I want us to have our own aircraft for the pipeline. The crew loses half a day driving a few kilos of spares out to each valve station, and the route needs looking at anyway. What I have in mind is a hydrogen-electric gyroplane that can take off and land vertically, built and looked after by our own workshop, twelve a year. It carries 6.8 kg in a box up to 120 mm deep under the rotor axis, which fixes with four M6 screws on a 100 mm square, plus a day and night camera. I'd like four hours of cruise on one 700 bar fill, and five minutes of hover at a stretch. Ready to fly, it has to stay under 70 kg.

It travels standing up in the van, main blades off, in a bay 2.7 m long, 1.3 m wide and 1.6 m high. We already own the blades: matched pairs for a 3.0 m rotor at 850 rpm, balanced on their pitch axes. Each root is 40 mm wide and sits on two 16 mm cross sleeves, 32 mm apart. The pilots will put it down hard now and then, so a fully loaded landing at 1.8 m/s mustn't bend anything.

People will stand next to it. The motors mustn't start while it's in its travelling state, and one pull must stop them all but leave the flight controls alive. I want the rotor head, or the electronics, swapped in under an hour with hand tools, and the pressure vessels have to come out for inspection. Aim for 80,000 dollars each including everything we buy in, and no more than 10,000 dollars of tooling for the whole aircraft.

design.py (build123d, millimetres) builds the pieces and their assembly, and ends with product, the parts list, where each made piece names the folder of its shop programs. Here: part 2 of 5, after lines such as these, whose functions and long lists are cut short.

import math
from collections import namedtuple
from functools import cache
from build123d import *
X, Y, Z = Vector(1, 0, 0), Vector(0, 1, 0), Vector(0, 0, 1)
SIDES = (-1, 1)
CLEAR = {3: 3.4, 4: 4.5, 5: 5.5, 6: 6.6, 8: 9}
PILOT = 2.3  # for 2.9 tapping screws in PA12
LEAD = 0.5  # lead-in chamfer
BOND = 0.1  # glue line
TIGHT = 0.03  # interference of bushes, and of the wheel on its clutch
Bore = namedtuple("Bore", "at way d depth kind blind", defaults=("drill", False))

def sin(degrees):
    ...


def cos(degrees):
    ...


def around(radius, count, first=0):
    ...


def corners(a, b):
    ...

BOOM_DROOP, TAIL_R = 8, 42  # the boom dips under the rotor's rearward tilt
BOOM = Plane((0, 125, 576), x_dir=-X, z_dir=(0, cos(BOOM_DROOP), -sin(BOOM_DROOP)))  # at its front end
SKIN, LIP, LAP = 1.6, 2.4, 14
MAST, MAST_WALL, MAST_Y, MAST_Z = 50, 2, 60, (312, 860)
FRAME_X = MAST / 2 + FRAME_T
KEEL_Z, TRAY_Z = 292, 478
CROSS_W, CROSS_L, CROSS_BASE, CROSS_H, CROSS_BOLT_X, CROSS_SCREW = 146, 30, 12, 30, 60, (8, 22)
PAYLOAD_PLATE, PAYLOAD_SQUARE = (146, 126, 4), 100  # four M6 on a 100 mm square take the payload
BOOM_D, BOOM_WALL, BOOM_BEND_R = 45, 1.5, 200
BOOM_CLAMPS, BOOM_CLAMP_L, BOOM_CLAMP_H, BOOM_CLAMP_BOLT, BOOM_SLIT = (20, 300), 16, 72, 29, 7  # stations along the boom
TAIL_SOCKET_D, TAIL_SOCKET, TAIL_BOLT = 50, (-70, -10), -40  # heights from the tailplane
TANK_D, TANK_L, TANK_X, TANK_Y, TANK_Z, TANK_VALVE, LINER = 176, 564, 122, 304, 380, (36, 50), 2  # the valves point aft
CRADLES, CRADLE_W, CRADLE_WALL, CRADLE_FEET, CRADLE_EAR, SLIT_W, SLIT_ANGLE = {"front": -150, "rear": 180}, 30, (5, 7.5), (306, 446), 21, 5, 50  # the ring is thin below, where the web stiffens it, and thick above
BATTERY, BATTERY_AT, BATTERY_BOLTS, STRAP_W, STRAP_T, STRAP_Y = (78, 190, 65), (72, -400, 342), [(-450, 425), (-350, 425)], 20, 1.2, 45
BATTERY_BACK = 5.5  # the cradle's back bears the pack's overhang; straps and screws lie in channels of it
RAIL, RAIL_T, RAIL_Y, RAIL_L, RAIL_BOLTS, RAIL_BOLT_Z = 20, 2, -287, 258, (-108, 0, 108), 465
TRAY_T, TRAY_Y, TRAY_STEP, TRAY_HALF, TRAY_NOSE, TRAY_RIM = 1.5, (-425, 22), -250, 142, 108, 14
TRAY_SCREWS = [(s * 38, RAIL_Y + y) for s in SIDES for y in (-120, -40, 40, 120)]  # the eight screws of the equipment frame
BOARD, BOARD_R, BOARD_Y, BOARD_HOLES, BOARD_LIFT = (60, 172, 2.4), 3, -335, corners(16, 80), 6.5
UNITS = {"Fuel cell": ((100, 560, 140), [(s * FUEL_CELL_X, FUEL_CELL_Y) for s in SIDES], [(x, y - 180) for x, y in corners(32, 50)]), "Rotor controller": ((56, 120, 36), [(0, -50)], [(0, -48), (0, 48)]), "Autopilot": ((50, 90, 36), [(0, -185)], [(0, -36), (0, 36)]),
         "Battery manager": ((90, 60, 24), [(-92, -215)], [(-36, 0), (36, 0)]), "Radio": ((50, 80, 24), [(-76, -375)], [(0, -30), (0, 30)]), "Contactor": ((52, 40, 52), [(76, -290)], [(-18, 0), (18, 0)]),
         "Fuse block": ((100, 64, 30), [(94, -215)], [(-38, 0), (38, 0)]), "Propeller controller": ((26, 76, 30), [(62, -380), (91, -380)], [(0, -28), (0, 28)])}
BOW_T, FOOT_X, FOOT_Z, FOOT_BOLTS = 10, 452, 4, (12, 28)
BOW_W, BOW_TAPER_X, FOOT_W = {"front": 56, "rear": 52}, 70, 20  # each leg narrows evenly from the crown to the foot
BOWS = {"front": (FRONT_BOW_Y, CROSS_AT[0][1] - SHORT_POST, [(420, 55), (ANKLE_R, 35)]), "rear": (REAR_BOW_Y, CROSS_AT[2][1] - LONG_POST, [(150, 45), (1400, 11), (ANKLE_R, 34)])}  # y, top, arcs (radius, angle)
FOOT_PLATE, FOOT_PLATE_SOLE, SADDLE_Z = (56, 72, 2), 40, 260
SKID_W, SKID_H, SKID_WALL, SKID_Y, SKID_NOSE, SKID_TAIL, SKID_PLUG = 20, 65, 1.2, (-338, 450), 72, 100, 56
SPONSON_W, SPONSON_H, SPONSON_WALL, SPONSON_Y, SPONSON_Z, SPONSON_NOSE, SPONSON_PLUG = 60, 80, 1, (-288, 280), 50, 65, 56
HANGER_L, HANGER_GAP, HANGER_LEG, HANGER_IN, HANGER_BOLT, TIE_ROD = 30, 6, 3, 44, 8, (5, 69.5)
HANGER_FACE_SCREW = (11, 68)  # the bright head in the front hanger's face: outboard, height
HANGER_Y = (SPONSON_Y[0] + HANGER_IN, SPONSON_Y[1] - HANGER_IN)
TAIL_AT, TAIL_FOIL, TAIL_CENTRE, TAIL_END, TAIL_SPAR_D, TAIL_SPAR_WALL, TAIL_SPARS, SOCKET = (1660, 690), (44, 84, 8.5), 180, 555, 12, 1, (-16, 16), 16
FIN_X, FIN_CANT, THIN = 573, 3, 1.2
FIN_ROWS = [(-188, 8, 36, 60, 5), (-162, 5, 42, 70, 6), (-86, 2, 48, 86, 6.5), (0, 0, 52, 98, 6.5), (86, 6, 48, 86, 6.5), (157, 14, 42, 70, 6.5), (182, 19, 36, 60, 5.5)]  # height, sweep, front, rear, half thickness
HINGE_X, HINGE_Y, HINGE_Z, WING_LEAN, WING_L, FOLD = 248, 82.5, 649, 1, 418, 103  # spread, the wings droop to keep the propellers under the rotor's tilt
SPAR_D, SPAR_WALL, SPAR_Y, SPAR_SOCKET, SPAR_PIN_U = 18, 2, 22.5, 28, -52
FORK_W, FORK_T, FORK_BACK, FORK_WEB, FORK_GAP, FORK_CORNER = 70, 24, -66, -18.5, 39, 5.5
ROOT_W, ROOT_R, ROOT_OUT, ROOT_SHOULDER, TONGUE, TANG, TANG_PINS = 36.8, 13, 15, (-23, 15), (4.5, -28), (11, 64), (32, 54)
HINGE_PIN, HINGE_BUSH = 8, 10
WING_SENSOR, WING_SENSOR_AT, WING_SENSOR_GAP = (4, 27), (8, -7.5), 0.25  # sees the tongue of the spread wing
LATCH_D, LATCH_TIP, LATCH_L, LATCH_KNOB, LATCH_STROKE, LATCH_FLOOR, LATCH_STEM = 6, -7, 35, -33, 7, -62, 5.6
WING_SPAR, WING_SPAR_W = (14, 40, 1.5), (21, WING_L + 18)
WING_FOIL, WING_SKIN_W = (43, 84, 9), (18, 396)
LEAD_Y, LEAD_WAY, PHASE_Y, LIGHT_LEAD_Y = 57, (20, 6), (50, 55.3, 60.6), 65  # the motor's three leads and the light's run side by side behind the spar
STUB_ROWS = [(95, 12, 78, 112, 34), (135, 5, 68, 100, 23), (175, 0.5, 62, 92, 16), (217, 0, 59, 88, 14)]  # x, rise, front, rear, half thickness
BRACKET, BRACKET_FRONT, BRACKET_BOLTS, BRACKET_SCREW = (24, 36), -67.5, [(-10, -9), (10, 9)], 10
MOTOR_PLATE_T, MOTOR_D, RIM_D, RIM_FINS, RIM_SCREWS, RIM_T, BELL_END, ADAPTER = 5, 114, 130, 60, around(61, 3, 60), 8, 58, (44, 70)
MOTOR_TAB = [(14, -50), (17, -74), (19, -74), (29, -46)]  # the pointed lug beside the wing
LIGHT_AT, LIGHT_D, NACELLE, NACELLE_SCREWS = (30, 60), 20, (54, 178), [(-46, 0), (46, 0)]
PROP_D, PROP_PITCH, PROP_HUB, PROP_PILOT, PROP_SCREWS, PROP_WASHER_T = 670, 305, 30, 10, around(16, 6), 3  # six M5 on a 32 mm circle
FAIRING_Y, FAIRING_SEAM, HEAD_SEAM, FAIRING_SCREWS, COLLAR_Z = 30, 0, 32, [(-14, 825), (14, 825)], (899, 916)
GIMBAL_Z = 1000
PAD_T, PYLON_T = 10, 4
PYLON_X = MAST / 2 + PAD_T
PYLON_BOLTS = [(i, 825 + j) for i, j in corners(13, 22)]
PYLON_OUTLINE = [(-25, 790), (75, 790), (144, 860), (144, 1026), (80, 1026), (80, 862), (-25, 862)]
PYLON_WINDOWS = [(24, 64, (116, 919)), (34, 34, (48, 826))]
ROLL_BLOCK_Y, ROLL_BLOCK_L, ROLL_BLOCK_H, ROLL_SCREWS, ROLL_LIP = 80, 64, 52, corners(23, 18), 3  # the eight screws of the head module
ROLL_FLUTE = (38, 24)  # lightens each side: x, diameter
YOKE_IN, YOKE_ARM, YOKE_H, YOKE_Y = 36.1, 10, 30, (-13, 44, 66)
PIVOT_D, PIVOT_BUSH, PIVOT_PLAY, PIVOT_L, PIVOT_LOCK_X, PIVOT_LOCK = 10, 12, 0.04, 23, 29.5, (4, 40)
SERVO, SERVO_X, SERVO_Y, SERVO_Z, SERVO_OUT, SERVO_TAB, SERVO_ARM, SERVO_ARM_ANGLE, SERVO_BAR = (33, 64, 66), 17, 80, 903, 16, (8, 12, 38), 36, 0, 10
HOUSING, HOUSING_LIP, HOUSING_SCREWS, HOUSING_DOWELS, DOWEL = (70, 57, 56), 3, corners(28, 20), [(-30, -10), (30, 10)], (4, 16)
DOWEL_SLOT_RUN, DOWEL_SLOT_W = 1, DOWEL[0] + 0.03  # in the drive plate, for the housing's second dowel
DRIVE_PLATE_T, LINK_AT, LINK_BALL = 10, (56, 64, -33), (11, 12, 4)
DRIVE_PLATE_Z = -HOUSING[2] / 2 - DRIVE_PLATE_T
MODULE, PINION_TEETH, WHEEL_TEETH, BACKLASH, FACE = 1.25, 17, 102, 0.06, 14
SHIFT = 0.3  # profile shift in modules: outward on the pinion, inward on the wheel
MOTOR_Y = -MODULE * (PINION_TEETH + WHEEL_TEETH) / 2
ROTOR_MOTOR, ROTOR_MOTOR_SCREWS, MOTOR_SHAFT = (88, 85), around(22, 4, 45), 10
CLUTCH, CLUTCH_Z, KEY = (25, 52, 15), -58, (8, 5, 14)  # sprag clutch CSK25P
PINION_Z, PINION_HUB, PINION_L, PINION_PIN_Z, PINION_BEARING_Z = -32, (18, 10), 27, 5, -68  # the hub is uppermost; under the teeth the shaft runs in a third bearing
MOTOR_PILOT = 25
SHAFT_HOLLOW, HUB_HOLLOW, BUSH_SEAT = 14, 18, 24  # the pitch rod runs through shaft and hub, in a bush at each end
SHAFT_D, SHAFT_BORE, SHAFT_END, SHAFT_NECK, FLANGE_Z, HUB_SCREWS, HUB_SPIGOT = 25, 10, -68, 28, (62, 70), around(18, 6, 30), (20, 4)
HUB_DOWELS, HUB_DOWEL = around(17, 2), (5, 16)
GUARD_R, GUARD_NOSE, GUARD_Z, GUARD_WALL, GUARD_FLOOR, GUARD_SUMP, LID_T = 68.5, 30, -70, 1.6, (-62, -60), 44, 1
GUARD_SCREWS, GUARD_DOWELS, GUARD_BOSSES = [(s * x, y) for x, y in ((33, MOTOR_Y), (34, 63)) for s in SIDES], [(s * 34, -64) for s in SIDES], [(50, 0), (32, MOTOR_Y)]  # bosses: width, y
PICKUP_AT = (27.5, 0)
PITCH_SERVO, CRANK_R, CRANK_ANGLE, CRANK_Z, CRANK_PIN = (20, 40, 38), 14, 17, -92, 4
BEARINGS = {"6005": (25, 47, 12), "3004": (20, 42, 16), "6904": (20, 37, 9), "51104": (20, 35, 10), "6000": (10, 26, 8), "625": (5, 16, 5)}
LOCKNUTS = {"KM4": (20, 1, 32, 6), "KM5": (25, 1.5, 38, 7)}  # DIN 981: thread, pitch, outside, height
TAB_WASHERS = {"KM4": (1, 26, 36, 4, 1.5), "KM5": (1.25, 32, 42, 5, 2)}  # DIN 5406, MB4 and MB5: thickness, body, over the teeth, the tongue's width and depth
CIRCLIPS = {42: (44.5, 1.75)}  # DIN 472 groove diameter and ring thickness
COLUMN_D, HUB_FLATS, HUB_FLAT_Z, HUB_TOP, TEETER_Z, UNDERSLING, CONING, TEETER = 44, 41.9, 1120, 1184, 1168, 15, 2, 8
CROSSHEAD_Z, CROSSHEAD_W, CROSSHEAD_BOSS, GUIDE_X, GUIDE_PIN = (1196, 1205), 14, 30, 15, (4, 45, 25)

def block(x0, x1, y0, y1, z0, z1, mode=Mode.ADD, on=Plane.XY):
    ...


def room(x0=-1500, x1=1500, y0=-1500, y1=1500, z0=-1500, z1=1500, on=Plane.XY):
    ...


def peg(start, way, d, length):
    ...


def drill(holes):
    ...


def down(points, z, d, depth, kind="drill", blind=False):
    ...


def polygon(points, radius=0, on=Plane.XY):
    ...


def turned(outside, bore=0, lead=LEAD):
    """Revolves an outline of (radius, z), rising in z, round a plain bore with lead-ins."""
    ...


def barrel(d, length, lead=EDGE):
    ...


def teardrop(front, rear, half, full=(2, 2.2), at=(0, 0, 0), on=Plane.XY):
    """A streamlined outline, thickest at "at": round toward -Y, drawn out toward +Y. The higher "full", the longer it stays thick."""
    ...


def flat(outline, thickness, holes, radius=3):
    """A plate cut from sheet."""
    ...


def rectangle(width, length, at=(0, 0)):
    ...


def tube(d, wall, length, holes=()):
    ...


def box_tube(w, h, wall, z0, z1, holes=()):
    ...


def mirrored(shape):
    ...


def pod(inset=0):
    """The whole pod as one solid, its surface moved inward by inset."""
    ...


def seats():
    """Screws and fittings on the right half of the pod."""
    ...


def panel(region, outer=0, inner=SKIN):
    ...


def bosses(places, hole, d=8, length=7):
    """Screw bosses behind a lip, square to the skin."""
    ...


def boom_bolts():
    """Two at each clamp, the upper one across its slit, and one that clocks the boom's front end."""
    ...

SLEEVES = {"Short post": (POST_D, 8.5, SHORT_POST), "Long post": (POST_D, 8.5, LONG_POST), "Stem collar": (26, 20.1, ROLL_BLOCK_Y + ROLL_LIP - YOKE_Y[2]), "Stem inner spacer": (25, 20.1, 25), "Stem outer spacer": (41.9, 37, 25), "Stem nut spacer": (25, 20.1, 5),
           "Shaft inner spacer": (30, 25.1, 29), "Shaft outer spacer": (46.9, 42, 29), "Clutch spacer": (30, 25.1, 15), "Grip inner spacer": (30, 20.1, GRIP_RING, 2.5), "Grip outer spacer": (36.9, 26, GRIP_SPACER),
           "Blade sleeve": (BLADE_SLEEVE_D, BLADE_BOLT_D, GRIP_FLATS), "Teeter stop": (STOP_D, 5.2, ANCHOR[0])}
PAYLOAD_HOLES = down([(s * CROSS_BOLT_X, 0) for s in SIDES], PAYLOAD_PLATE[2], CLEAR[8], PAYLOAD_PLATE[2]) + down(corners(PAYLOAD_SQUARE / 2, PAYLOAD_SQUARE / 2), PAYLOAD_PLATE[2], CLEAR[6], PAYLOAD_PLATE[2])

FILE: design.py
def make_payload_plate():
    w, length, t = PAYLOAD_PLATE
    with BuildPart() as plate:
        extrude(polygon(rectangle(w, length), 12), t)
        extrude(polygon(rectangle(80, 92), 14), t, mode=Mode.SUBTRACT)
        drill(PAYLOAD_HOLES)
    return plate.part


BOOM_RUN = (TAIL_AT[0] - BOOM.origin.Y - BOOM_BEND_R * (1 + sin(BOOM_DROOP))) / cos(BOOM_DROOP)
BOOM_RISE = TAIL_AT[1] + TAIL_SOCKET[1] - BOOM.from_local_coords((0, BOOM_BEND_R, BOOM_RUN)).Z
BOOM_HOLES = [Bore((BOOM_D / 2, *boom_bolts()[-1]), -X, CLEAR[5], BOOM_D), Bore((BOOM_D / 2, TAIL_AT[0], TAIL_AT[1] + TAIL_BOLT), -X, CLEAR[4], BOOM_D)]


def make_boom():
    """Runs down under the rotor's disc, and bends up behind it to the tail."""
    with BuildPart() as boom:
        with BuildLine(Plane.YZ) as path:
            run = PolarLine((BOOM.origin.Y, BOOM.origin.Z), BOOM_RUN, -BOOM_DROOP)
            bend = JernArc(run @ 1, run % 1, BOOM_BEND_R, 90 + BOOM_DROOP)
            Line(bend @ 1, bend @ 1 + Z * BOOM_RISE)
        with BuildSketch(BOOM):
            Circle(BOOM_D / 2)
            Circle(BOOM_D / 2 - BOOM_WALL, mode=Mode.SUBTRACT)
        sweep(path=path.line)
        drill(BOOM_HOLES)
    return boom.part


BOOM_CLAMP_HOLES = [Bore((MAST / 2, y, BOOM_CLAMP_L / 2), -X, CLEAR[5], MAST) for y in (-BOOM_CLAMP_BOLT, 0, BOOM_CLAMP_BOLT)]
BOOM_CLAMP_BORE = BOOM_D + 0.05


def make_boom_clamp():
    """Slit along +Y: the upper bolt draws it shut on the boom."""
    with BuildPart() as clamp:
        extrude(polygon(rectangle(MAST, BOOM_CLAMP_H), 2), BOOM_CLAMP_L)
        block(-BOOM_SLIT / 2, BOOM_SLIT / 2, 0, BOOM_CLAMP_H, -1, BOOM_CLAMP_L + 1, Mode.SUBTRACT)
        drill(down([(0, 0)], BOOM_CLAMP_L, BOOM_CLAMP_BORE, BOOM_CLAMP_L) + BOOM_CLAMP_HOLES)
    return clamp.part


SPAR_HALF = HINGE_X + FORK_BACK + SPAR_SOCKET - 0.5
SPAR_GROUND = SPAR_D - 0.04  # slides through the side frames and into the forks
SPAR_HOLES = [Bore((0, SPAR_D / 2, SPAR_HALF + s * (HINGE_X + SPAR_PIN_U)), -Y, 4, SPAR_D) for s in SIDES]


def make_stub_spar():
    return tube(SPAR_GROUND, SPAR_WALL - (SPAR_D - SPAR_GROUND) / 2, 2 * SPAR_HALF, SPAR_HOLES)


def slit_plane(y):
    """Through the slit of a cylinder clamp, at its screw; Z points to the screw's head."""
    reach = TANK_D / 2 + LINER + CRADLE_WALL[1] + 5.5
    return Plane((TANK_X + reach * cos(SLIT_ANGLE), y, TANK_Z + reach * sin(SLIT_ANGLE)), x_dir=Y, z_dir=(sin(SLIT_ANGLE), 0, -cos(SLIT_ANGLE)))


@cache
def make_right_cradle(where):
    """Half a bulkhead: a slit ring clamps the cylinder, the rim carries the shell, and the equipment frame or its fuel cell lies on top."""
    y, bore, slit = CRADLES[where], TANK_D + 2 * LINER, slit_plane(CRADLES[where])
    near, far, (below, above) = y - CRADLE_W / 2, y + CRADLE_W / 2, CRADLE_WALL
    with BuildPart() as cradle:
        add(panel(room(FRAME_X, 300, near, far, 200, TANK_Z), SKIN + BOND, SKIN + BOND + LIP))
        add(pod(SKIN + 1) & room(FRAME_X + 1, 300, y - 3, y + 3, 200, TANK_Z - 2))
        extrude(polygon([(FRAME_X + 1, TANK_Z - 4), (TANK_X, TANK_Z - 4), (TANK_X, TRAY_Z - 1), (TANK_X - 44, TRAY_Z - 1), (FRAME_X + 1, CRADLE_FEET[1] + 8)], on=Plane.XZ.offset(-y)), 3, both=True)
        add(peg((TANK_X, near + 0.5, TANK_Z + (above - below) / 2), Y, bore + below + above, CRADLE_W - 1) & room(x0=FRAME_X))
        block(FRAME_X, FRAME_X + 4, y - 4, y + CRADLE_EAR + 12, CRADLE_FEET[0] - 10, CRADLE_FEET[1] + 10)
        block(-12, 12, -12, 7, -10, 10, on=slit)
        block(TANK_X - 12, TANK_X + 8, y - 10, y + 10, TANK_Z, TRAY_Z + TRAY_T * (where == "rear"))
        bosses(seats()[where], PILOT, length=6.5)
        add(peg((TANK_X, near - 1, TANK_Z), Y, bore, CRADLE_W + 2), mode=Mode.SUBTRACT)
        block(-CRADLE_W, CRADLE_W, -20, 20, -SLIT_W / 2, SLIT_W / 2, Mode.SUBTRACT, slit)
        add([peg(slit.origin, slit.z_dir, CLEAR[4], 12), peg(slit.origin, -slit.z_dir, 5, 12)], mode=Mode.SUBTRACT)
        drill([Bore((FRAME_X + 4, y + CRADLE_EAR, z), -X, CLEAR[4], 4) for z in CRADLE_FEET])
    return cradle.part


def make_left_cradle(where):
    return mirrored(make_right_cradle(where))


def make_battery_cradle():
    """About the battery's underside; its back lies on the side frame at -X."""
    (w, length, _), back = BATTERY, FRAME_X - BATTERY_AT[0]
    ears = [(y - BATTERY_AT[1], z - BATTERY_AT[2]) for y, z in BATTERY_BOLTS]
    with BuildPart() as cradle:
        block(back, w / 2 + 2.5, -length / 2 - 2.5, length / 2 + 2.5, -3, 22)
        block(back + BATTERY_BACK, w / 2 + 0.5, -length / 2 - 0.5, length / 2 + 0.5, 0, 30, Mode.SUBTRACT)
        extrude(polygon([(-80, 10), (80, 10), (ears[1][0] + 10, ears[1][1] + 9), (ears[0][0] - 10, ears[0][1] + 9)], 4, Plane.YZ.offset(back)), BATTERY_BACK)
        extrude(polygon(rectangle(50, 50, (0, 48)), 10, Plane.YZ.offset(back)), BATTERY_BACK, mode=Mode.SUBTRACT)
        for y in (-76, 0, 76):
            extrude(polygon(rectangle(54, 24 + 22 * (y == 0), (0, y)), 8), -3, mode=Mode.SUBTRACT)
        for s in SIDES:  # strap slots and channels
            block(back + 3, -w / 2, s * STRAP_Y - STRAP_W / 2 - 1, s * STRAP_Y + STRAP_W / 2 + 1, -4, ears[0][1] + 10, Mode.SUBTRACT)
            block(w / 2, w / 2 + 3, s * STRAP_Y - STRAP_W / 2 - 1, s * STRAP_Y + STRAP_W / 2 + 1, -4, 23, Mode.SUBTRACT)
        drill([Bore((back + 3, y, z), -X, CLEAR[4], 3) for y, z in ears])
    return cradle.part


RAIL_HOLES = [*(Bore((RAIL_T, y, RAIL_BOLT_Z - TRAY_Z), -X, CLEAR[4], RAIL_T) for y in RAIL_BOLTS), *down([(x - FRAME_X, y - RAIL_Y) for x, y in TRAY_SCREWS if x > 0], 0, 5.4, RAIL_T)]


def make_tray_rail():
    with BuildPart() as rail:
        extrude(polygon([(0, 0), (RAIL, 0), (RAIL, -RAIL_T), (RAIL_T, -RAIL_T), (RAIL_T, -RAIL), (0, -RAIL)], on=Plane.XZ), RAIL_L / 2, both=True)
        drill(RAIL_HOLES)
    return rail.part


def unit_screws():
    return [(x + i, y + j) for _, places, holes in UNITS.values() for x, y in places for i, j in holes]


def board_posts():
    return [(x, BOARD_Y + y) for x, y in BOARD_HOLES]


TRAY_BEND_R = 2
TRAY_FLAT = TRAY_HALF + 4  # where the rims begin to bend
TRAY_OUTLINE = [(-TRAY_NOSE, TRAY_Y[0]), (TRAY_NOSE, TRAY_Y[0]), (TRAY_NOSE, TRAY_STEP - 30), (TRAY_FLAT, TRAY_STEP), (TRAY_FLAT, TRAY_Y[1]), (-TRAY_FLAT, TRAY_Y[1]), (-TRAY_FLAT, TRAY_STEP), (-TRAY_NOSE, TRAY_STEP - 30)]
TRAY_WINDOWS = [*(rectangle(w, length, (s * x, y)) for s in SIDES for w, length, x, y in ((76, 80, 92, -50), (76, 24, 92, -124), (52, 64, 93, -207))),
                rectangle(44, 64, (-76, -296)), rectangle(36, 40, (-76, -375)), rectangle(44, 36, (76, -380)), rectangle(40, 76, (0, -50)), rectangle(40, 52, (0, -185)), rectangle(40, 136, (0, BOARD_Y))]
TRAY_HOLES = down(TRAY_SCREWS + unit_screws(), TRAY_T, CLEAR[4], TRAY_T) + down(board_posts(), TRAY_T, 4.2, TRAY_T)


def make_tray():
    """The equipment frame: with the yellow covers off and its leads and low-pressure hoses unplugged, fuel cells and electronics slide out forward on it."""
    inner, outer = TRAY_BEND_R, TRAY_BEND_R + TRAY_T
    with BuildPart() as tray:
        extrude(polygon(TRAY_OUTLINE), TRAY_T)
        for s in SIDES:
            with BuildSketch(Plane.XZ.offset(-TRAY_Y[1])):
                with Locations((s * TRAY_FLAT, outer)):
                    Circle(outer)
                    Circle(inner, mode=Mode.SUBTRACT)
                with Locations((s * (TRAY_FLAT + outer / 2), outer / 2)):
                    Rectangle(outer, outer, mode=Mode.INTERSECT)
                with Locations((s * (TRAY_FLAT + inner + TRAY_T / 2), (outer + TRAY_RIM) / 2)):
                    Rectangle(TRAY_T, TRAY_RIM - outer)
            extrude(amount=TRAY_Y[1] - TRAY_STEP)
        for window in TRAY_WINDOWS:
            extrude(polygon(window, 8), TRAY_T, mode=Mode.SUBTRACT)
        drill(TRAY_HOLES)
    return tray.part


def make_power_board():
    return flat(rectangle(*BOARD[:2]), BOARD[2], down(BOARD_HOLES, BOARD[2], 3.2, BOARD[2]), BOARD_R)


# ================================================================ Landing gear
def bow_runs(where):
    """Half the crown's length, the foot's length, and the height of the crown's centre line."""
    _, top, arcs = BOWS[where]
    out = drop = turn = 0
    for radius, angle in arcs:
        out, drop, turn = out + radius * (sin(turn + angle) - sin(turn)), drop + radius * (cos(turn) - cos(turn + angle)), turn + angle
    return FOOT_X - out, top - BOW_T / 2 - drop - FOOT_Z, top - BOW_T / 2


def bow_holes(where):
    return down([(s * CROSS_BOLT_X, 0) for s in SIDES], BOWS[where][1], CLEAR[8], BOW_T) + [Bore((s * (FOOT_X + BOW_T / 2), y, z), X * -s, CLEAR[5], BOW_T) for s in SIDES for y, z in foot_bolts()]


def foot_bolts():
    return [(0, z) for z in FOOT_BOLTS]


def make_bow(where):
    """A tapered leaf spring."""
    crown, foot, z = bow_runs(where)
    with BuildPart() as bow:
        with BuildLine(Plane.XZ) as leg:
            path = Line((BOW_TAPER_X, z), (crown, z))
            for radius, angle in BOWS[where][2]:
                path = JernArc(path @ 1, path % 1, radius, -angle)
        root = polygon(rectangle(BOW_W[where], BOW_T, (0, z)), on=Plane.YZ.offset(BOW_TAPER_X))
        ankle = polygon(rectangle(FOOT_W, BOW_T), on=Plane((FOOT_X, 0, FOOT_Z + foot), x_dir=Y, z_dir=-Z))
        sweep([root, ankle], leg.wire(), multisection=True)
        extrude(root, -BOW_TAPER_X)
        extrude(ankle, foot)
        mirror(about=Plane.YZ)
        drill(bow_holes(where))
    return bow.part


FOOT_PLATE_HOLES = down(foot_bolts(), FOOT_PLATE[2], CLEAR[5], FOOT_PLATE[2])


def make_foot_plate():
    w, h, t = FOOT_PLATE
    return flat([(-FOOT_PLATE_SOLE / 2, FOOT_Z), (FOOT_PLATE_SOLE / 2, FOOT_Z), (w / 2, h), (-w / 2, h)], t, FOOT_PLATE_HOLES, 5)


def skid_bolts():
    return [(BOWS[where][0] + y, z) for where in BOWS for y, z in foot_bolts()]


def hanger_bolts():
    return [(y, SPONSON_Z + s * HANGER_BOLT) for y in HANGER_Y for s in SIDES]


SKID_HOLES = [Bore((SKID_W / 2, z - SKID_H / 2, SKID_Y[1] - y), -X, CLEAR[size], SKID_W) for places, size in ((skid_bolts(), 5), (hanger_bolts(), 4)) for y, z in places]


def make_skid_rail():
    """Along Z from its rear end; Y is up."""
    return box_tube(SKID_W, SKID_H, SKID_WALL, 0, SKID_Y[1] - SKID_Y[0], SKID_HOLES)


def skid_end(where, rows):
    """Sections (along, top width, bottom width, low, high) and a plug that is bonded into the rail, and keeps the bow's bolts from crushing it."""
    section = lambda along, top, bottom, low, high, wall=0: polygon([(-bottom / 2 + wall, low + wall), (bottom / 2 - wall, low + wall), (top / 2 - wall, high - 12), (top / 2 - 1 - wall, high - wall), (1 + wall - top / 2, high - wall), (wall - top / 2, high - 12)], on=Plane.XY.offset(along))
    w, h = SKID_W / 2 - SKID_WALL - BOND, SKID_H / 2 - SKID_WALL - BOND
    with BuildPart() as end:
        loft([section(*row) for row in rows], ruled=True)
        block(-w, w, SKID_H / 2 - h, SKID_H / 2 + h, -12, 0)
        block(-w, w, SKID_H / 2 - h, FOOT_BOLTS[1] + 8, -SKID_PLUG, 0)
        block(2 - w, w - 2, SKID_H / 2 - h + 2, SKID_H / 2 + h - 2, -20, 3, Mode.SUBTRACT)
        loft([section(along + past, *sizes, 2) for (along, *sizes), past in zip(rows, (2, 0, -4))], ruled=True, mode=Mode.SUBTRACT)
        drill([Bore((w, z, -abs(BOWS[where][0] + y - SKID_Y[where == "rear"])), -X, CLEAR[5] + 0.5, 2 * w) for y, z in foot_bolts()])
    return end.part


def make_skid_nose():
    return skid_end("front", [(0, SKID_W + 1, SKID_W, 0, SKID_H), (SKID_NOSE * 0.7, SKID_W + 3, 12, 0, SKID_H + 3), (SKID_NOSE, 13, 7, 0, SKID_H + 1)])


def make_skid_tail():
    return skid_end("rear", [(0, SKID_W + 1, SKID_W, 0, SKID_H), (SKID_TAIL * 0.5, 17, 14, 6, SKID_H + 1), (SKID_TAIL, 9, 7, 30, SKID_H)])


def make_hanger():
    """Straddles the rail and holds a skid body; +X is outboard."""
    low, high = SPONSON_Z - HANGER_BOLT, SPONSON_Z + HANGER_BOLT
    half, out = SKID_W / 2 + BOND, SKID_W / 2 + HANGER_GAP
    with BuildPart() as hanger:
        extrude(polygon([(-half - HANGER_LEG, low - 6), (-half, low - 6), (-half, SKID_H), (half, SKID_H), (half, low - 14), (out, low - 14), (out, SKID_H + 4), (half, SKID_H + 9), (-half - HANGER_LEG, SKID_H + 9)], on=Plane.XZ), HANGER_L / 2, both=True)
        drill([*(Bore((out, 0, z), -X, CLEAR[4], 2 * out) for z in (low, high)), Bore((-5, -HANGER_L / 2, TIE_ROD[1]), Y, TIE_ROD[0] + 2 * BOND, HANGER_L)])
        drill([Bore((HANGER_FACE_SCREW[0], -HANGER_L / 2, HANGER_FACE_SCREW[1]), Y, PILOT, HANGER_L)])
    return hanger.part


def make_tie_rod():
    with BuildPart() as rod:
        Cylinder(TIE_ROD[0] / 2, HANGER_Y[1] - HANGER_Y[0] + HANGER_L, align=(Align.CENTER, Align.CENTER, Align.MIN))
    return rod.part


SPONSON_L = SPONSON_Y[1] - SPONSON_Y[0]
SPONSON_HOLES = [Bore((-SPONSON_W / 2, s * HANGER_BOLT, z), X, CLEAR[4], SPONSON_WALL) for s in SIDES for z in (HANGER_IN, SPONSON_L - HANGER_IN)]


def make_skid_body():
    return box_tube(SPONSON_W, SPONSON_H, SPONSON_WALL, 0, SPONSON_L, SPONSON_HOLES)


def sponson_end(tip, length):
    """A tapered end toward +Z; its plug carries the inserts for a hanger."""
    w, h = SPONSON_W / 2 - SPONSON_WALL - BOND, SPONSON_H / 2 - SPONSON_WALL - BOND
    with BuildPart() as end:
        loft([polygon(rectangle(SPONSON_W, SPONSON_H), on=Plane.XY.offset(z)) for z in (0, 3)] + [polygon(tip, on=Plane.XY.offset(length))], ruled=True)
        block(-w, w, -h, h, -12, 0)
        block(-w, 9 - w, -HANGER_BOLT - 8, HANGER_BOLT + 8, -SPONSON_PLUG, 0)
        block(9 - w, w - 2, 2 - h, h - 2, -13, 0, Mode.SUBTRACT)
        (x0, y0), _, (x1, y1), _ = tip
        end_room = rectangle(max(x1 - x0 - 10, 2), max(y1 - y0 - 4, 2), ((x0 + x1) / 2 + 4, 0))
        loft([polygon(rectangle(2 * w - 11, 2 * h - 4, (3.5, 0))), polygon(end_room, on=Plane.XY.offset(0.85 * length))], mode=Mode.SUBTRACT)
        drill([Bore((-w, s * HANGER_BOLT, -HANGER_IN), X, 5, 9) for s in SIDES])
    return end.part


def make_skid_body_nose():
    return sponson_end(rectangle(2, 2, (1 - SPONSON_W / 2, 0)), SPONSON_NOSE)


def make_skid_body_tail():
    return sponson_end(rectangle(SPONSON_W - 16, SPONSON_H - 16, (-4, 0)), 14)


# ================================================================ Tail
def aerofoil(front, rear, half, length, at=0, on=Plane.XY, full=(2.4, 1.8)):
    return Solid.extrude(Face(teardrop(front, rear, half, full, (0, 0, at), on)), on.z_dir * length)


def tail_skin(bays):
    """A hollow length of tailplane along +Z, with a rib at each end of each bay."""
    front, rear, half = TAIL_FOIL
    add(aerofoil(front, rear, half, bays[-1] - bays[0], bays[0]))
    add([aerofoil(front - 2, rear - 14, half - THIN, b - a - 8, a + 4) for a, b in zip(bays, bays[1:])], mode=Mode.SUBTRACT)


def tail_spar_holes(start, length):
    add([peg((0, y, start), Z, TAIL_SPAR_D + 2 * BOND, length) for y in TAIL_SPARS], mode=Mode.SUBTRACT)


def make_tail_centre():
    """Z is the span, +X up: the boom's end is bonded and bolted into the socket under it."""
    mouth, floor = TAIL_SOCKET
    with BuildPart() as centre:
        tail_skin([-TAIL_CENTRE, -BOOM_D / 2, BOOM_D / 2, TAIL_CENTRE])
        add(peg((mouth, 0, 0), X, TAIL_SOCKET_D, -mouth - 4))
        add(peg((floor + BOND, 0, 0), -X, BOOM_D + 3 * BOND, floor - mouth + 1), mode=Mode.SUBTRACT)
        tail_spar_holes(-TAIL_CENTRE, 2 * TAIL_CENTRE)
        drill([Bore((TAIL_BOLT, 0, TAIL_SOCKET_D / 2), -Z, CLEAR[4], TAIL_SOCKET_D)])
    return centre.part


def make_tail_panel():
    length = TAIL_END - TAIL_CENTRE - 2 * BOND
    with BuildPart() as outer:
        tail_skin([0, length / 2, length])
        tail_spar_holes(0, length)
    return outer.part


def make_tail_spar():
    return tube(TAIL_SPAR_D, TAIL_SPAR_WALL, 2 * (TAIL_END + SOCKET - 1))


@cache
def make_right_fin():
    cant = Plane((0, 0, 0), x_dir=(cos(FIN_CANT), 0, -sin(FIN_CANT)), z_dir=(sin(FIN_CANT), 0, cos(FIN_CANT)))
    blade = lambda rows, wall: Solid.make_loft([teardrop(front - 2 * wall, rear - 14 * wall, half - wall, (2.2, 1.8), (0, sweep, z), cant) for z, sweep, front, rear, half in rows])
    span = Plane((0, 0, 0), x_dir=-Z, z_dir=X)
    with BuildPart() as fin:
        add(blade(FIN_ROWS, 0))
        hollow = blade(FIN_ROWS, THIN + 0.1)
        add([hollow & room(z0=low, z1=high, on=cant) for low, high in ((FIN_ROWS[0][0] + 3, -12), (12, FIN_ROWS[-1][0] - 3))], mode=Mode.SUBTRACT)
        add(aerofoil(*TAIL_FOIL, FIN_X - TAIL_END, TAIL_END - FIN_X, span))
        add([peg((TAIL_END - FIN_X, y, 0), X, TAIL_SPAR_D + 2 * BOND, SOCKET) for y in TAIL_SPARS], mode=Mode.SUBTRACT)
        add([peg(cant.from_local_coords((0, y, z)), cant.z_dir, 4.5, length) for y, z, length in ((10, FIN_ROWS[0][0] - 1, 8), (0, -14, 28))], mode=Mode.SUBTRACT)  # drains
    return fin.part


def make_left_fin():
    return mirrored(make_right_fin())


# ================================================================ Wings. About the hinge: X outboard, Z up
def lead_way(on, length):
    """Cuts the slot for a motor's leads, from this plane along its Z."""
    extrude(polygon(rectangle(LEAD_WAY[1], LEAD_WAY[0], (0, LEAD_Y)), 2.5, on), length, mode=Mode.SUBTRACT)


@cache
def make_right_stub():
    span = Plane((0, HINGE_Y, HINGE_Z), x_dir=-Z, z_dir=X)
    body = lambda rows, wall: Solid.make_loft([teardrop(front - 2 * wall, rear - 5 * wall, half - wall, (5, 3), (-rise, 0, x), span) for x, rise, front, rear, half in rows])
    tip = STUB_ROWS[-1][0]
    with BuildPart() as stub:
        add(body(STUB_ROWS, 0))
        add(body(STUB_ROWS, 1.6) & room(x1=HINGE_X + FORK_BACK - 3), mode=Mode.SUBTRACT)
        add(pod(-BOND), mode=Mode.SUBTRACT)
        block(HINGE_X + FORK_BACK - 5, tip + 1, HINGE_Y - FORK_W / 2 - BOND, HINGE_Y + FORK_W / 2 + BOND, HINGE_Z - FORK_T / 2 - BOND, HINGE_Z + FORK_T / 2 + BOND, Mode.SUBTRACT)
        block(HINGE_X + LATCH_KNOB - LATCH_STROKE - 8, tip + 1, HINGE_Y - 8, HINGE_Y + 8, HINGE_Z, HINGE_Z + 30, Mode.SUBTRACT)  # the latch slider runs here
        add([peg((HINGE_X + SPAR_PIN_U, HINGE_Y + s * SPAR_Y, HINGE_Z - 30), Z, 5, 60) for s in SIDES], mode=Mode.SUBTRACT)
        lead_way(span.offset(HINGE_X + FORK_BACK - 10), 60)
    return stub.part


def make_left_stub():
    return mirrored(make_right_stub())

FORK_HOLES = [*(Bore((FORK_BACK, s * SPAR_Y, 0), X, SPAR_D, SPAR_SOCKET, "ream", True) for s in SIDES), Bore((FORK_WEB, 0, 0), -X, LATCH_D, FORK_WEB - LATCH_FLOOR - 1, "ream", True),
              Bore((0, -FORK_W / 2, 0), Y, HINGE_PIN, FORK_W, "ream"), *down([(SPAR_PIN_U, s * SPAR_Y) for s in SIDES], FORK_T / 2, 4, FORK_T), Bore((FORK_BACK, *WING_SENSOR_AT), X, WING_SENSOR[0] + BOND, TONGUE[1] - 6 - FORK_BACK)]
LATCH_SLOT = (LATCH_KNOB - LATCH_STROKE, LATCH_KNOB, LATCH_STEM + 0.4)


def make_hinge_fork():
    start, end, width = LATCH_SLOT
    with BuildPart() as fork:
        block(FORK_BACK, 0, -FORK_W / 2, FORK_W / 2, -FORK_T / 2, FORK_T / 2)
        add(peg((0, -FORK_W / 2, 0), Y, FORK_T, FORK_W))
        extrude(polygon(rectangle(60, FORK_GAP, (FORK_WEB + 30, 0)), FORK_CORNER), FORK_T, both=True, mode=Mode.SUBTRACT)
        extrude(polygon(rectangle(60, FORK_GAP, (TONGUE[1] - 6 + 30, 0)), 5, Plane.XY.offset(-TONGUE[0])), -FORK_T, mode=Mode.SUBTRACT)
        with BuildSketch():
            with Locations(((start + end) / 2, 0)):
                SlotCenterToCenter(end - start, width)
        extrude(amount=FORK_T, mode=Mode.SUBTRACT)
        drill(FORK_HOLES)
    return fork.part


def leaning(across, up):
    return (across * cos(WING_LEAN) + up * sin(WING_LEAN), up * cos(WING_LEAN) - across * sin(WING_LEAN))


def spread(out, up):
    """The point of the wing root that comes to lie here when the wing is spread."""
    return (out * cos(FOLD) - up * sin(FOLD), out * sin(FOLD) + up * cos(FOLD))


ROOT_PIVOT = down([(0, 0)], ROOT_W, HINGE_BUSH, ROOT_W, "ream")
ROOT_PIN_HOLES = [Bore((*leaning(TANG[0] / 2, w), ROOT_W / 2), (*leaning(-1, 0), 0), 4, TANG[0]) for w in TANG_PINS]
ROOT_LATCH_HOLES = [Bore(Z * ROOT_W / 2 - way * (ROOT_R + 2), way, LATCH_D + 0.1, ROOT_R - HINGE_BUSH / 2 + 3) for way in (X, Vector(spread(1, 0)))]  # folded and spread; the play lets the wing lie on its stop


def make_wing_root():
    """Lying: X outboard, Y along the wing. The shoulder stops it folded, the tongue spread."""
    (inboard, top), (face, tip), half = ROOT_SHOULDER, TONGUE, TANG[0] / 2 - BOND
    with BuildPart() as root:
        with BuildSketch() as outline:
            Circle(ROOT_R)
            add(polygon([spread(tip, -face), (ROOT_OUT, (tip - ROOT_OUT * cos(FOLD)) / sin(FOLD)), (ROOT_OUT, top), (inboard, top), (inboard, FORK_T / 2), (-ROOT_R, FORK_T / 2), (-ROOT_R, 0), spread(0, -face)]))
            add(polygon([leaning(-half, 10), leaning(half, 10), leaning(half, TANG[1] - 2), leaning(half - 1, TANG[1]), leaning(1 - half, TANG[1]), leaning(-half, TANG[1] - 2)]))
            inside = [(-ROOT_R, FORK_T / 2), spread(-math.sqrt(ROOT_R ** 2 - face ** 2), -face), (-half, top), (half, top)]
            fillet([outline.vertices().sort_by_distance((x, y, 0))[0] for x, y in inside], 5.2)
        extrude(amount=ROOT_W)
        drill(ROOT_PIVOT + ROOT_PIN_HOLES + ROOT_LATCH_HOLES)
    return root.part


LATCH_PROFILE = [(LATCH_D / 2 - 0.325, 0), (LATCH_D / 2 - 0.025, 0.3), (LATCH_D / 2 - 0.025, LATCH_L - 1), (LATCH_D / 2 - 0.625, LATCH_L)]
LATCH_HOLES = [Bore((LATCH_D / 2, 0, LATCH_L + LATCH_KNOB - LATCH_TIP), -X, 3, LATCH_D, "tap")]


def make_latch_bolt():
    with BuildPart() as bolt:
        turned(LATCH_PROFILE)
        drill(LATCH_HOLES)
    return bolt.part


def make_latch_slider():
    """About the bolt's axis; its stem ends the travel in the fork's slot."""
    with BuildPart() as slider:
        extrude(polygon(rectangle(14, 14), 3, Plane.XY.offset(FORK_T / 2 + 0.3)), 3)
        add(peg((0, 0, LATCH_D / 2), Z, LATCH_STEM, FORK_T / 2 - 2))
        drill(down([(0, 0)], FORK_T / 2 + 3.3, 3.2, FORK_T / 2))
    return slider.part


LATCH_SPRING = dict(wire=0.6, outer=5.4, active_coils=11, free_length=27, fitted_length=LATCH_TIP - LATCH_L - LATCH_FLOOR - 1)


def make_latch_spring():
    return tube(LATCH_SPRING["outer"], LATCH_SPRING["wire"], LATCH_SPRING["fitted_length"])


WING_SPAR_HOLES = [*(Bore((WING_SPAR[0] / 2, 0, w), -X, 4, WING_SPAR[0]) for w in TANG_PINS), *(Bore((WING_SPAR[0] / 2, y, WING_L + w), -X, CLEAR[5], WING_SPAR[0]) for y, w in BRACKET_BOLTS)]


def make_wing_spar():
    return box_tube(*WING_SPAR, *WING_SPAR_W, WING_SPAR_HOLES)


def make_wing_skin():
    (front, rear, half), (start, end), (t, chord, _) = WING_FOIL, WING_SKIN_W, WING_SPAR
    with BuildPart() as skin:
        add(aerofoil(front, rear, half, end - start, start))
        hollow = aerofoil(front - 2, rear - 10, half - THIN, end - start - 4, start + 2)
        add([hollow & room(y1=-chord / 2 - THIN - BOND), hollow & room(y0=chord / 2 + THIN + BOND)], mode=Mode.SUBTRACT)
        block(-t / 2 - BOND, t / 2 + BOND, -chord / 2 - BOND, chord / 2 + BOND, 0, WING_L, Mode.SUBTRACT)
        add(peg((0, -29, 0), Z, 5, WING_L), mode=Mode.SUBTRACT)
        lead_way(Plane.XY, WING_L)
    return skin.part


BRACKET_HOLES = [*(Bore((BRACKET[0] / 2, y, w), -X, CLEAR[5], BRACKET[0]) for y, w in BRACKET_BOLTS), *(Bore((0, BRACKET_FRONT, s * BRACKET_SCREW), Y, 5, 12, "tap", True) for s in SIDES)]


def make_motor_bracket():
    (w, h), slot = BRACKET, WING_SPAR[0] + 0.1
    with BuildPart() as bracket:
        block(-w / 2, w / 2, BRACKET_FRONT, WING_SPAR[1] / 2, -h / 2, h / 2)
        with BuildSketch():
            SlotCenterToCenter(76, slot, rotation=90)
        extrude(amount=h, both=True, mode=Mode.SUBTRACT)
        drill(BRACKET_HOLES)
    return bracket.part


MOTOR_PLATE_HOLES = [*down(RIM_SCREWS, MOTOR_PLATE_T, 4, MOTOR_PLATE_T, "tap"),
                     *down([(0, s * BRACKET_SCREW) for s in SIDES], MOTOR_PLATE_T, CLEAR[5], MOTOR_PLATE_T), *down(NACELLE_SCREWS, MOTOR_PLATE_T, CLEAR[3], MOTOR_PLATE_T)]


def make_motor_plate():
    with BuildPart() as plate:
        with BuildSketch():
            Circle(MOTOR_D / 2)
            Polygon(*MOTOR_TAB, align=None)
            with Locations(*RIM_SCREWS):
                Circle(6.5)
            with Locations(*corners(29, 22)):  # cooling air and leads
                Circle(14, mode=Mode.SUBTRACT)
        extrude(amount=MOTOR_PLATE_T)
        drill(MOTOR_PLATE_HOLES)
    return plate.part


def make_nacelle():
    """Behind the motor plate, along -Z; it slides over the wing from aft"""
    radius, length = NACELLE
    with BuildPart() as nacelle:
        for wall, mode in ((0, Mode.ADD), (1.5, Mode.SUBTRACT)):
            with BuildSketch(Plane.XZ):
                with BuildLine():
                    side = Spline([(radius * r - wall, -length * z) for r, z in ((1, 0), (0.93, 0.25), (0.72, 0.55), (0.42, 0.82), (0.18, 1))])
                    Polyline(side @ 1, (0, -length), (0, 0), side @ 0)
                make_face()
            revolve(axis=Axis.Z, mode=mode)
        for x, y in NACELLE_SCREWS:
            block(x * 0.9, x * 1.145, y - 4, y + 4, -10, 0)
        block(-WING_FOIL[2] - 0.5, WING_FOIL[2] + 0.5, -radius - 1, -1, BRACKET_FRONT - WING_FOIL[1] - 2, 1, Mode.SUBTRACT)
        drill(down(NACELLE_SCREWS, 0, PILOT, 10) + [Bore((0, radius, -16), -Y, 5, 6)])
    return nacelle.part


PROP_WASHER_HOLES = down(PROP_SCREWS, PROP_WASHER_T, CLEAR[5], PROP_WASHER_T) + down([(0, 0)], PROP_WASHER_T, PROP_PILOT + 0.3, PROP_WASHER_T)


def make_propeller_washer():
    with BuildPart() as washer:
        Cylinder(ADAPTER[0] / 2, PROP_WASHER_T, align=(Align.CENTER, Align.CENTER, Align.MIN))
        drill(PROP_WASHER_HOLES)
    return washer.part


# ================================================================ Pylon and gimbal
def roll_screws():
    return [(ROLL_BLOCK_Y + ROLL_BLOCK_L / 2 + y, GIMBAL_Z + z) for y, z in ROLL_SCREWS]


def servo_bars():
    """y and z of the two bars behind the servos' lugs."""
    return [(SERVO_Y + SERVO_TAB[1] + SERVO_BAR / 2, SERVO_Z + SERVO_OUT + s * SERVO_TAB[2]) for s in SIDES]


PYLON_HOLES = down(PYLON_BOLTS + roll_screws(), PYLON_T, CLEAR[5], PYLON_T) + down(servo_bars(), PYLON_T, CLEAR[4], PYLON_T) + down(FAIRING_SCREWS, PYLON_T, 4, PYLON_T, "tap")


def make_pylon_plate():
    with BuildPart() as plate:
        extrude(polygon(PYLON_OUTLINE, 5), PYLON_T)
        for window in PYLON_WINDOWS:
            extrude(polygon(rectangle(*window), 10), PYLON_T, mode=Mode.SUBTRACT)
        drill(PYLON_HOLES)
    return plate.part


PAD_HOLES = down([(y, z - FAIRING_SCREWS[0][1]) for y, z in PYLON_BOLTS + FAIRING_SCREWS], PAD_T / 2, CLEAR[5], PAD_T) + down([(0, s * 11) for s in SIDES], PAD_T / 2, 18, PAD_T)


def make_pylon_pad():
    with BuildPart() as pad:
        Box(MAST, 60, PAD_T)
        drill(PAD_HOLES)
    return pad.part


SERVO_BAR_HOLES = [*(Bore((s * PYLON_X, 0, 0), X * -s, 4, 9, "tap", True) for s in SIDES), *(Bore((s * SERVO_X, -SERVO_BAR / 2, 0), Y, 4, SERVO_BAR, "tap") for s in SIDES)]


def make_servo_bar():
    with BuildPart() as bar:
        Box(2 * PYLON_X, SERVO_BAR, SERVO_BAR)
        drill(SERVO_BAR_HOLES)
    return bar.part


def bearing_bore(d, length, lip, groove=None):
    """From z = 0 up: the seat of two bearings, open at the top, with a lip below and a circlip groove at that height."""
    revolve(polygon([(0, -1), (d / 2 - 3, -1), (d / 2 - 3, lip), (d / 2, lip), (d / 2, length - LEAD), (d / 2 + LEAD, length), (0, length)], on=Plane.XZ), Axis.Z, mode=Mode.SUBTRACT)
    if groove:
        add(peg((0, 0, groove), Z, CIRCLIPS[d][0], CIRCLIPS[d][1] + 0.1), mode=Mode.SUBTRACT)


ROLL_GROOVE = ROLL_LIP + 2 * BEARINGS["3004"][2] + SLEEVES["Stem outer spacer"][2]
ROLL_BLOCK_HOLES = [Bore((s * PYLON_X, -z, ROLL_BLOCK_L / 2 + y), X * -s, 5, 11, "tap", True) for s in SIDES for y, z in ROLL_SCREWS]


def make_roll_block():
    """Z runs aft along the roll axis."""
    with BuildPart() as piece:
        extrude(polygon(rectangle(2 * PYLON_X, ROLL_BLOCK_H), 2), ROLL_BLOCK_L)
        bearing_bore(BEARINGS["3004"][1], ROLL_BLOCK_L, ROLL_LIP, ROLL_GROOVE)
        add([peg((s * ROLL_FLUTE[0], 0, 0), Z, ROLL_FLUTE[1], ROLL_BLOCK_L) for s in SIDES], mode=Mode.SUBTRACT)
        drill(ROLL_BLOCK_HOLES)
    return piece.part


def tab_groove(size):
    """Width and depth of the groove for a tab washer's tongue."""
    *_, width, depth = TAB_WASHERS[size]
    return width + 0.1, depth + 0.1


def cut_tab_groove(size, side, start, end):
    width, depth = tab_groove(size)
    with BuildSketch(Plane.YZ.offset(side * LOCKNUTS[size][0] / 2)) as groove:
        with Locations((0, (start + end) / 2)):
            SlotCenterToCenter(end - start, width, rotation=90)
    extrude(groove.sketch, depth, both=True, mode=Mode.SUBTRACT)


STEM_THREAD = ROLL_BLOCK_Y + ROLL_GROOVE + SLEEVES["Stem nut spacer"][2] - YOKE_Y[1]
STEM_PRESS = YOKE_Y[2] - YOKE_Y[1] - 1  # 0.04 tight in the fork
STEM_PROFILE = [(13.5, -4), (14, -3.5), (14, 0), (10.02, 0), (10.02, STEM_PRESS - 1), (10, STEM_PRESS), (10, STEM_THREAD - 2.5), (9.2, STEM_THREAD - 2.5), (9.2, STEM_THREAD), (10, STEM_THREAD), (10, STEM_THREAD + 8), (9.2, STEM_THREAD + 8.8)]  # M20 x 1 at its end
STEM_BORE = 10


def make_roll_stem():
    with BuildPart() as stem:
        turned(STEM_PROFILE, STEM_BORE)
        cut_tab_groove("KM4", 1, STEM_THREAD, STEM_PROFILE[-1][1])
    return stem.part


ROLL_FORK_HOLES = [Bore((0, YOKE_Y[2], 0), -Y, 20, YOKE_Y[2] - YOKE_Y[1], "ream"), Bore((YOKE_IN + YOKE_ARM, 0, 0), -X, PIVOT_BUSH, 2 * (YOKE_IN + YOKE_ARM), "ream")]


def make_roll_fork():
    (front, inside, back), out = YOKE_Y, YOKE_IN + YOKE_ARM
    with BuildPart() as fork:
        extrude(polygon([(-out, front), (out, front), (out, inside), (22, back), (-22, back), (-out, inside)], 4), YOKE_H / 2, both=True)
        extrude(polygon(rectangle(2 * YOKE_IN, 100, (0, inside - 50)), 8), YOKE_H, both=True, mode=Mode.SUBTRACT)
        drill(ROLL_FORK_HOLES)
    return fork.part


PIVOT_GROUND = PIVOT_D - 0.01  # g6
PIVOT_PINS = {"Pivot pin": (PIVOT_LOCK_X, 24), "Teeter pin": (GUIDE_X, 4)}  # x of the cross pin that locks it, and of its inner end


def pivot_pin_holes(name):
    lock, inner = PIVOT_PINS[name]
    return [Bore((PIVOT_D / 2, 0, lock - inner), -X, PIVOT_LOCK[0] + 0.1, PIVOT_D)]


def make_pivot_pin(name):
    """Plain and hardened, with no thread to work loose."""
    with BuildPart() as pin:
        turned(barrel(PIVOT_GROUND, PIVOT_L, LEAD))
        drill(pivot_pin_holes(name))
    return pin.part


HOUSING_PIVOTS = [Bore((s * HOUSING[0] / 2, 0, HOUSING[2] / 2), X * -s, PIVOT_D, (HOUSING[0] - BEARINGS["6005"][1]) / 2, "ream") for s in SIDES]
HOUSING_LOCKS = [Bore((i * PIVOT_LOCK_X, 0, (1 + j) * HOUSING[2] / 2), Z * -j, PIVOT_LOCK[0], HOUSING[2] / 2 - 2) for i, j in corners(1, 1)]
HOUSING_FOOT = down(HOUSING_SCREWS, HOUSING[2], 5, 12, "tap", True)
HOUSING_DOWEL_HOLES = down([(-x, y) for x, y in HOUSING_DOWELS], HOUSING[2], DOWEL[0], DOWEL[1] / 2, "ream", True)
HOUSING_PICKUP = [Bore((PICKUP_AT[0], 12, 0), Z, 3, 8, "tap", True)]


def make_bearing_housing():
    """Upside down: the lip at z = 0 takes the rotor's lift."""
    w, length, h = HOUSING
    with BuildPart() as housing:
        extrude(polygon(rectangle(w, length), 7), h)
        bearing_bore(BEARINGS["6005"][1], h, HOUSING_LIP)
        drill(HOUSING_PIVOTS + HOUSING_LOCKS + HOUSING_FOOT + HOUSING_DOWEL_HOLES + HOUSING_PICKUP)
    return housing.part


def motor_screws():
    return [(x, MOTOR_Y + y) for x, y in ROTOR_MOTOR_SCREWS]


LINK_EAR = LINK_AT[0] - LINK_BALL[1] / 2
DRIVE_PLATE_EARS = [Bore((s * LINK_EAR, LINK_AT[1], DRIVE_PLATE_T / 2), X * -s, 4, 9, "tap", True) for s in SIDES]
DRIVE_PLATE_HOLES = [*down(HOUSING_SCREWS + motor_screws(), DRIVE_PLATE_T, CLEAR[5], DRIVE_PLATE_T), *down(GUARD_SCREWS, DRIVE_PLATE_T, 4, DRIVE_PLATE_T, "tap"),
                     *down([(0, MOTOR_Y)], DRIVE_PLATE_T, MOTOR_PILOT, DRIVE_PLATE_T, "ream"), *down(HOUSING_DOWELS[:1] + GUARD_DOWELS, DRIVE_PLATE_T, DOWEL[0], DRIVE_PLATE_T, "ream")]


def dowel_slot():
    """The centres of the slot's ends. It points at the first dowel, which places the plate; the second only keeps it from turning."""
    first, second = map(Vector, HOUSING_DOWELS)
    return [second + (second - first).normalized() * (s * DOWEL_SLOT_RUN / 2) for s in SIDES]


def make_drive_plate():
    """Carries the motor, shuts the bearing housing, and takes the two pushrods. The motor's pilot and the housing's dowels fix the gears' centre distance."""
    y = LINK_AT[1]
    right = [(20, MOTOR_Y - 28), (42, MOTOR_Y - 6), (42, MOTOR_Y + 10), (36, -34), (36, y - 22), (LINK_EAR, y - 8), (LINK_EAR, y + 8)]
    with BuildPart() as plate:
        extrude(polygon(right + [(-x, y) for x, y in right[::-1]], 4), DRIVE_PLATE_T)
        extrude(polygon(rectangle(48, 24, (0, 47)), 7), DRIVE_PLATE_T, mode=Mode.SUBTRACT)
        drill(down([(0, 0)], DRIVE_PLATE_T, BEARINGS["6005"][1] - 6, DRIVE_PLATE_T) + DRIVE_PLATE_HOLES + DRIVE_PLATE_EARS)
        with BuildSketch():
            SlotCenterPoint(HOUSING_DOWELS[1], dowel_slot()[1], DOWEL_SLOT_W)
        extrude(amount=DRIVE_PLATE_T, mode=Mode.SUBTRACT)
    return plate.part


def gear_outline(teeth, shift):
    """Involute teeth of 20 degrees, the first on +X."""
    pitch = MODULE * teeth / 2
    base, tip, root = pitch * cos(20), pitch + (1 + shift) * MODULE, pitch - (1.25 - shift) * MODULE
    involute = lambda r: math.tan(a := math.acos(min(base / r, 1))) - a
    half = lambda r: ((math.pi / 2 + 2 * shift * sin(20) / cos(20)) * MODULE - BACKLASH) / (2 * pitch) + involute(pitch) - involute(r)
    foot, edges = max(base, root + 0.4 * MODULE), []
    for k in range(teeth):
        middle = 2 * math.pi * k / teeth
        at = lambda r, a: Vector(r * math.cos(middle + a), r * math.sin(middle + a))
        radii, heel = [foot + (tip - foot) * (i / 4) ** 1.5 for i in range(5)], half(foot) + 0.15 * MODULE / root
        edges += [Edge.make_line(at(root, -heel), at(foot, -half(foot))), Edge.make_spline([at(r, -half(r)) for r in radii]), Edge.make_three_point_arc(at(tip, -half(tip)), at(tip, 0), at(tip, half(tip))),
                  Edge.make_spline([at(r, half(r)) for r in radii[::-1]]), Edge.make_line(at(foot, half(foot)), at(root, heel)), Edge.make_three_point_arc(at(root, heel), at(root, math.pi / teeth), at(root, 2 * math.pi / teeth - heel))]
    return Face(Wire(edges))


WHEEL_HOLES = down(around(45.5, 9), FACE, 25, FACE)
WHEEL_BORE = CLUTCH[1] - TIGHT


def make_wheel():
    with BuildPart() as wheel:
        extrude(gear_outline(WHEEL_TEETH, -SHIFT), FACE, dir=Z)
        revolve(polygon([(0, 0), (WHEEL_BORE / 2 + LEAD, 0), (WHEEL_BORE / 2, LEAD), (WHEEL_BORE / 2, FACE - LEAD), (WHEEL_BORE / 2 + LEAD, FACE), (0, FACE)], on=Plane.XZ), Axis.Z, mode=Mode.SUBTRACT)
        drill(WHEEL_HOLES)
    return wheel.part


PINION_HOLES = [Bore((PINION_HUB[0] / 2, 0, PINION_PIN_Z), -X, 4, PINION_HUB[0])]


def make_pinion():
    d, length = PINION_HUB
    with BuildPart() as pinion:
        extrude(Plane.XY.offset(length) * gear_outline(PINION_TEETH, SHIFT), PINION_L - length, dir=Z)
        add(peg((0, 0, 0), Z, d, length))
        drill(down([(0, 0)], PINION_L, MOTOR_SHAFT, PINION_L, "ream") + PINION_HOLES)
    return pinion.part


SHAFT_SHOULDER = HOUSING[2] / 2 - HOUSING_LIP
SHAFT_PROFILE = [(SHAFT_D / 2 - 1.2, SHAFT_END), (SHAFT_D / 2, SHAFT_END + 1.2), (SHAFT_D / 2, CLUTCH_Z), (SHAFT_D / 2 - 1.2, CLUTCH_Z), (SHAFT_D / 2 - 1.2, CLUTCH_Z + 3), (SHAFT_D / 2, CLUTCH_Z + 3),  # M25 x 1.5 and its relief
                 (SHAFT_D / 2, SHAFT_SHOULDER), (SHAFT_NECK / 2, SHAFT_SHOULDER), (SHAFT_NECK / 2, FLANGE_Z[0]), (COLUMN_D / 2, FLANGE_Z[0]), (COLUMN_D / 2, FLANGE_Z[1]),
                 (HUB_SPIGOT[0] / 2 - 0.02, FLANGE_Z[1]), (HUB_SPIGOT[0] / 2 - 0.02, FLANGE_Z[1] + HUB_SPIGOT[1] - LEAD), (HUB_SPIGOT[0] / 2 - 0.02 - LEAD, FLANGE_Z[1] + HUB_SPIGOT[1])]
SHAFT_HOLES = down(HUB_SCREWS, FLANGE_Z[1], CLEAR[4], FLANGE_Z[1] - FLANGE_Z[0]) + down(HUB_DOWELS, FLANGE_Z[1], HUB_DOWEL[0], FLANGE_Z[1] - FLANGE_Z[0], "ream")
SHAFT_WAY = Bore((0, 0, SHAFT_PROFILE[-1][1]), -Z, SHAFT_HOLLOW, SHAFT_PROFILE[-1][1] - SHAFT_END - BUSH_SEAT, blind=True)
KEY_Z, KEY_DEPTH = CLUTCH_Z + CLUTCH[2] / 2, 3


def make_rotor_shaft():
    with BuildPart() as shaft:
        turned(SHAFT_PROFILE, SHAFT_BORE)
        with BuildSketch(Plane.YZ.offset(SHAFT_D / 2 - KEY_DEPTH)):
            with Locations((0, KEY_Z)):
                SlotCenterToCenter(KEY[2], KEY[0], rotation=90)
        extrude(amount=5, mode=Mode.SUBTRACT)
        cut_tab_groove("KM5", -1, SHAFT_END, CLUTCH_Z)
        drill([SHAFT_WAY, *SHAFT_HOLES])
    return shaft.part


CRANK_Y = CRANK_R * cos(CRANK_ANGLE)
CRANK_PIN_Z = CRANK_Z + CRANK_R * sin(CRANK_ANGLE)
PITCH_SERVO_X, PITCH_SERVO_LUG, PITCH_SERVO_SCREWS = 15, (23, 25.5), (-14, 34)
PITCH_SERVO_HOLES = [(y, 5 * s) for y in PITCH_SERVO_SCREWS for s in SIDES]  # the standard servo's 48 x 10
LID_Z = DRIVE_PLATE_Z - LID_T
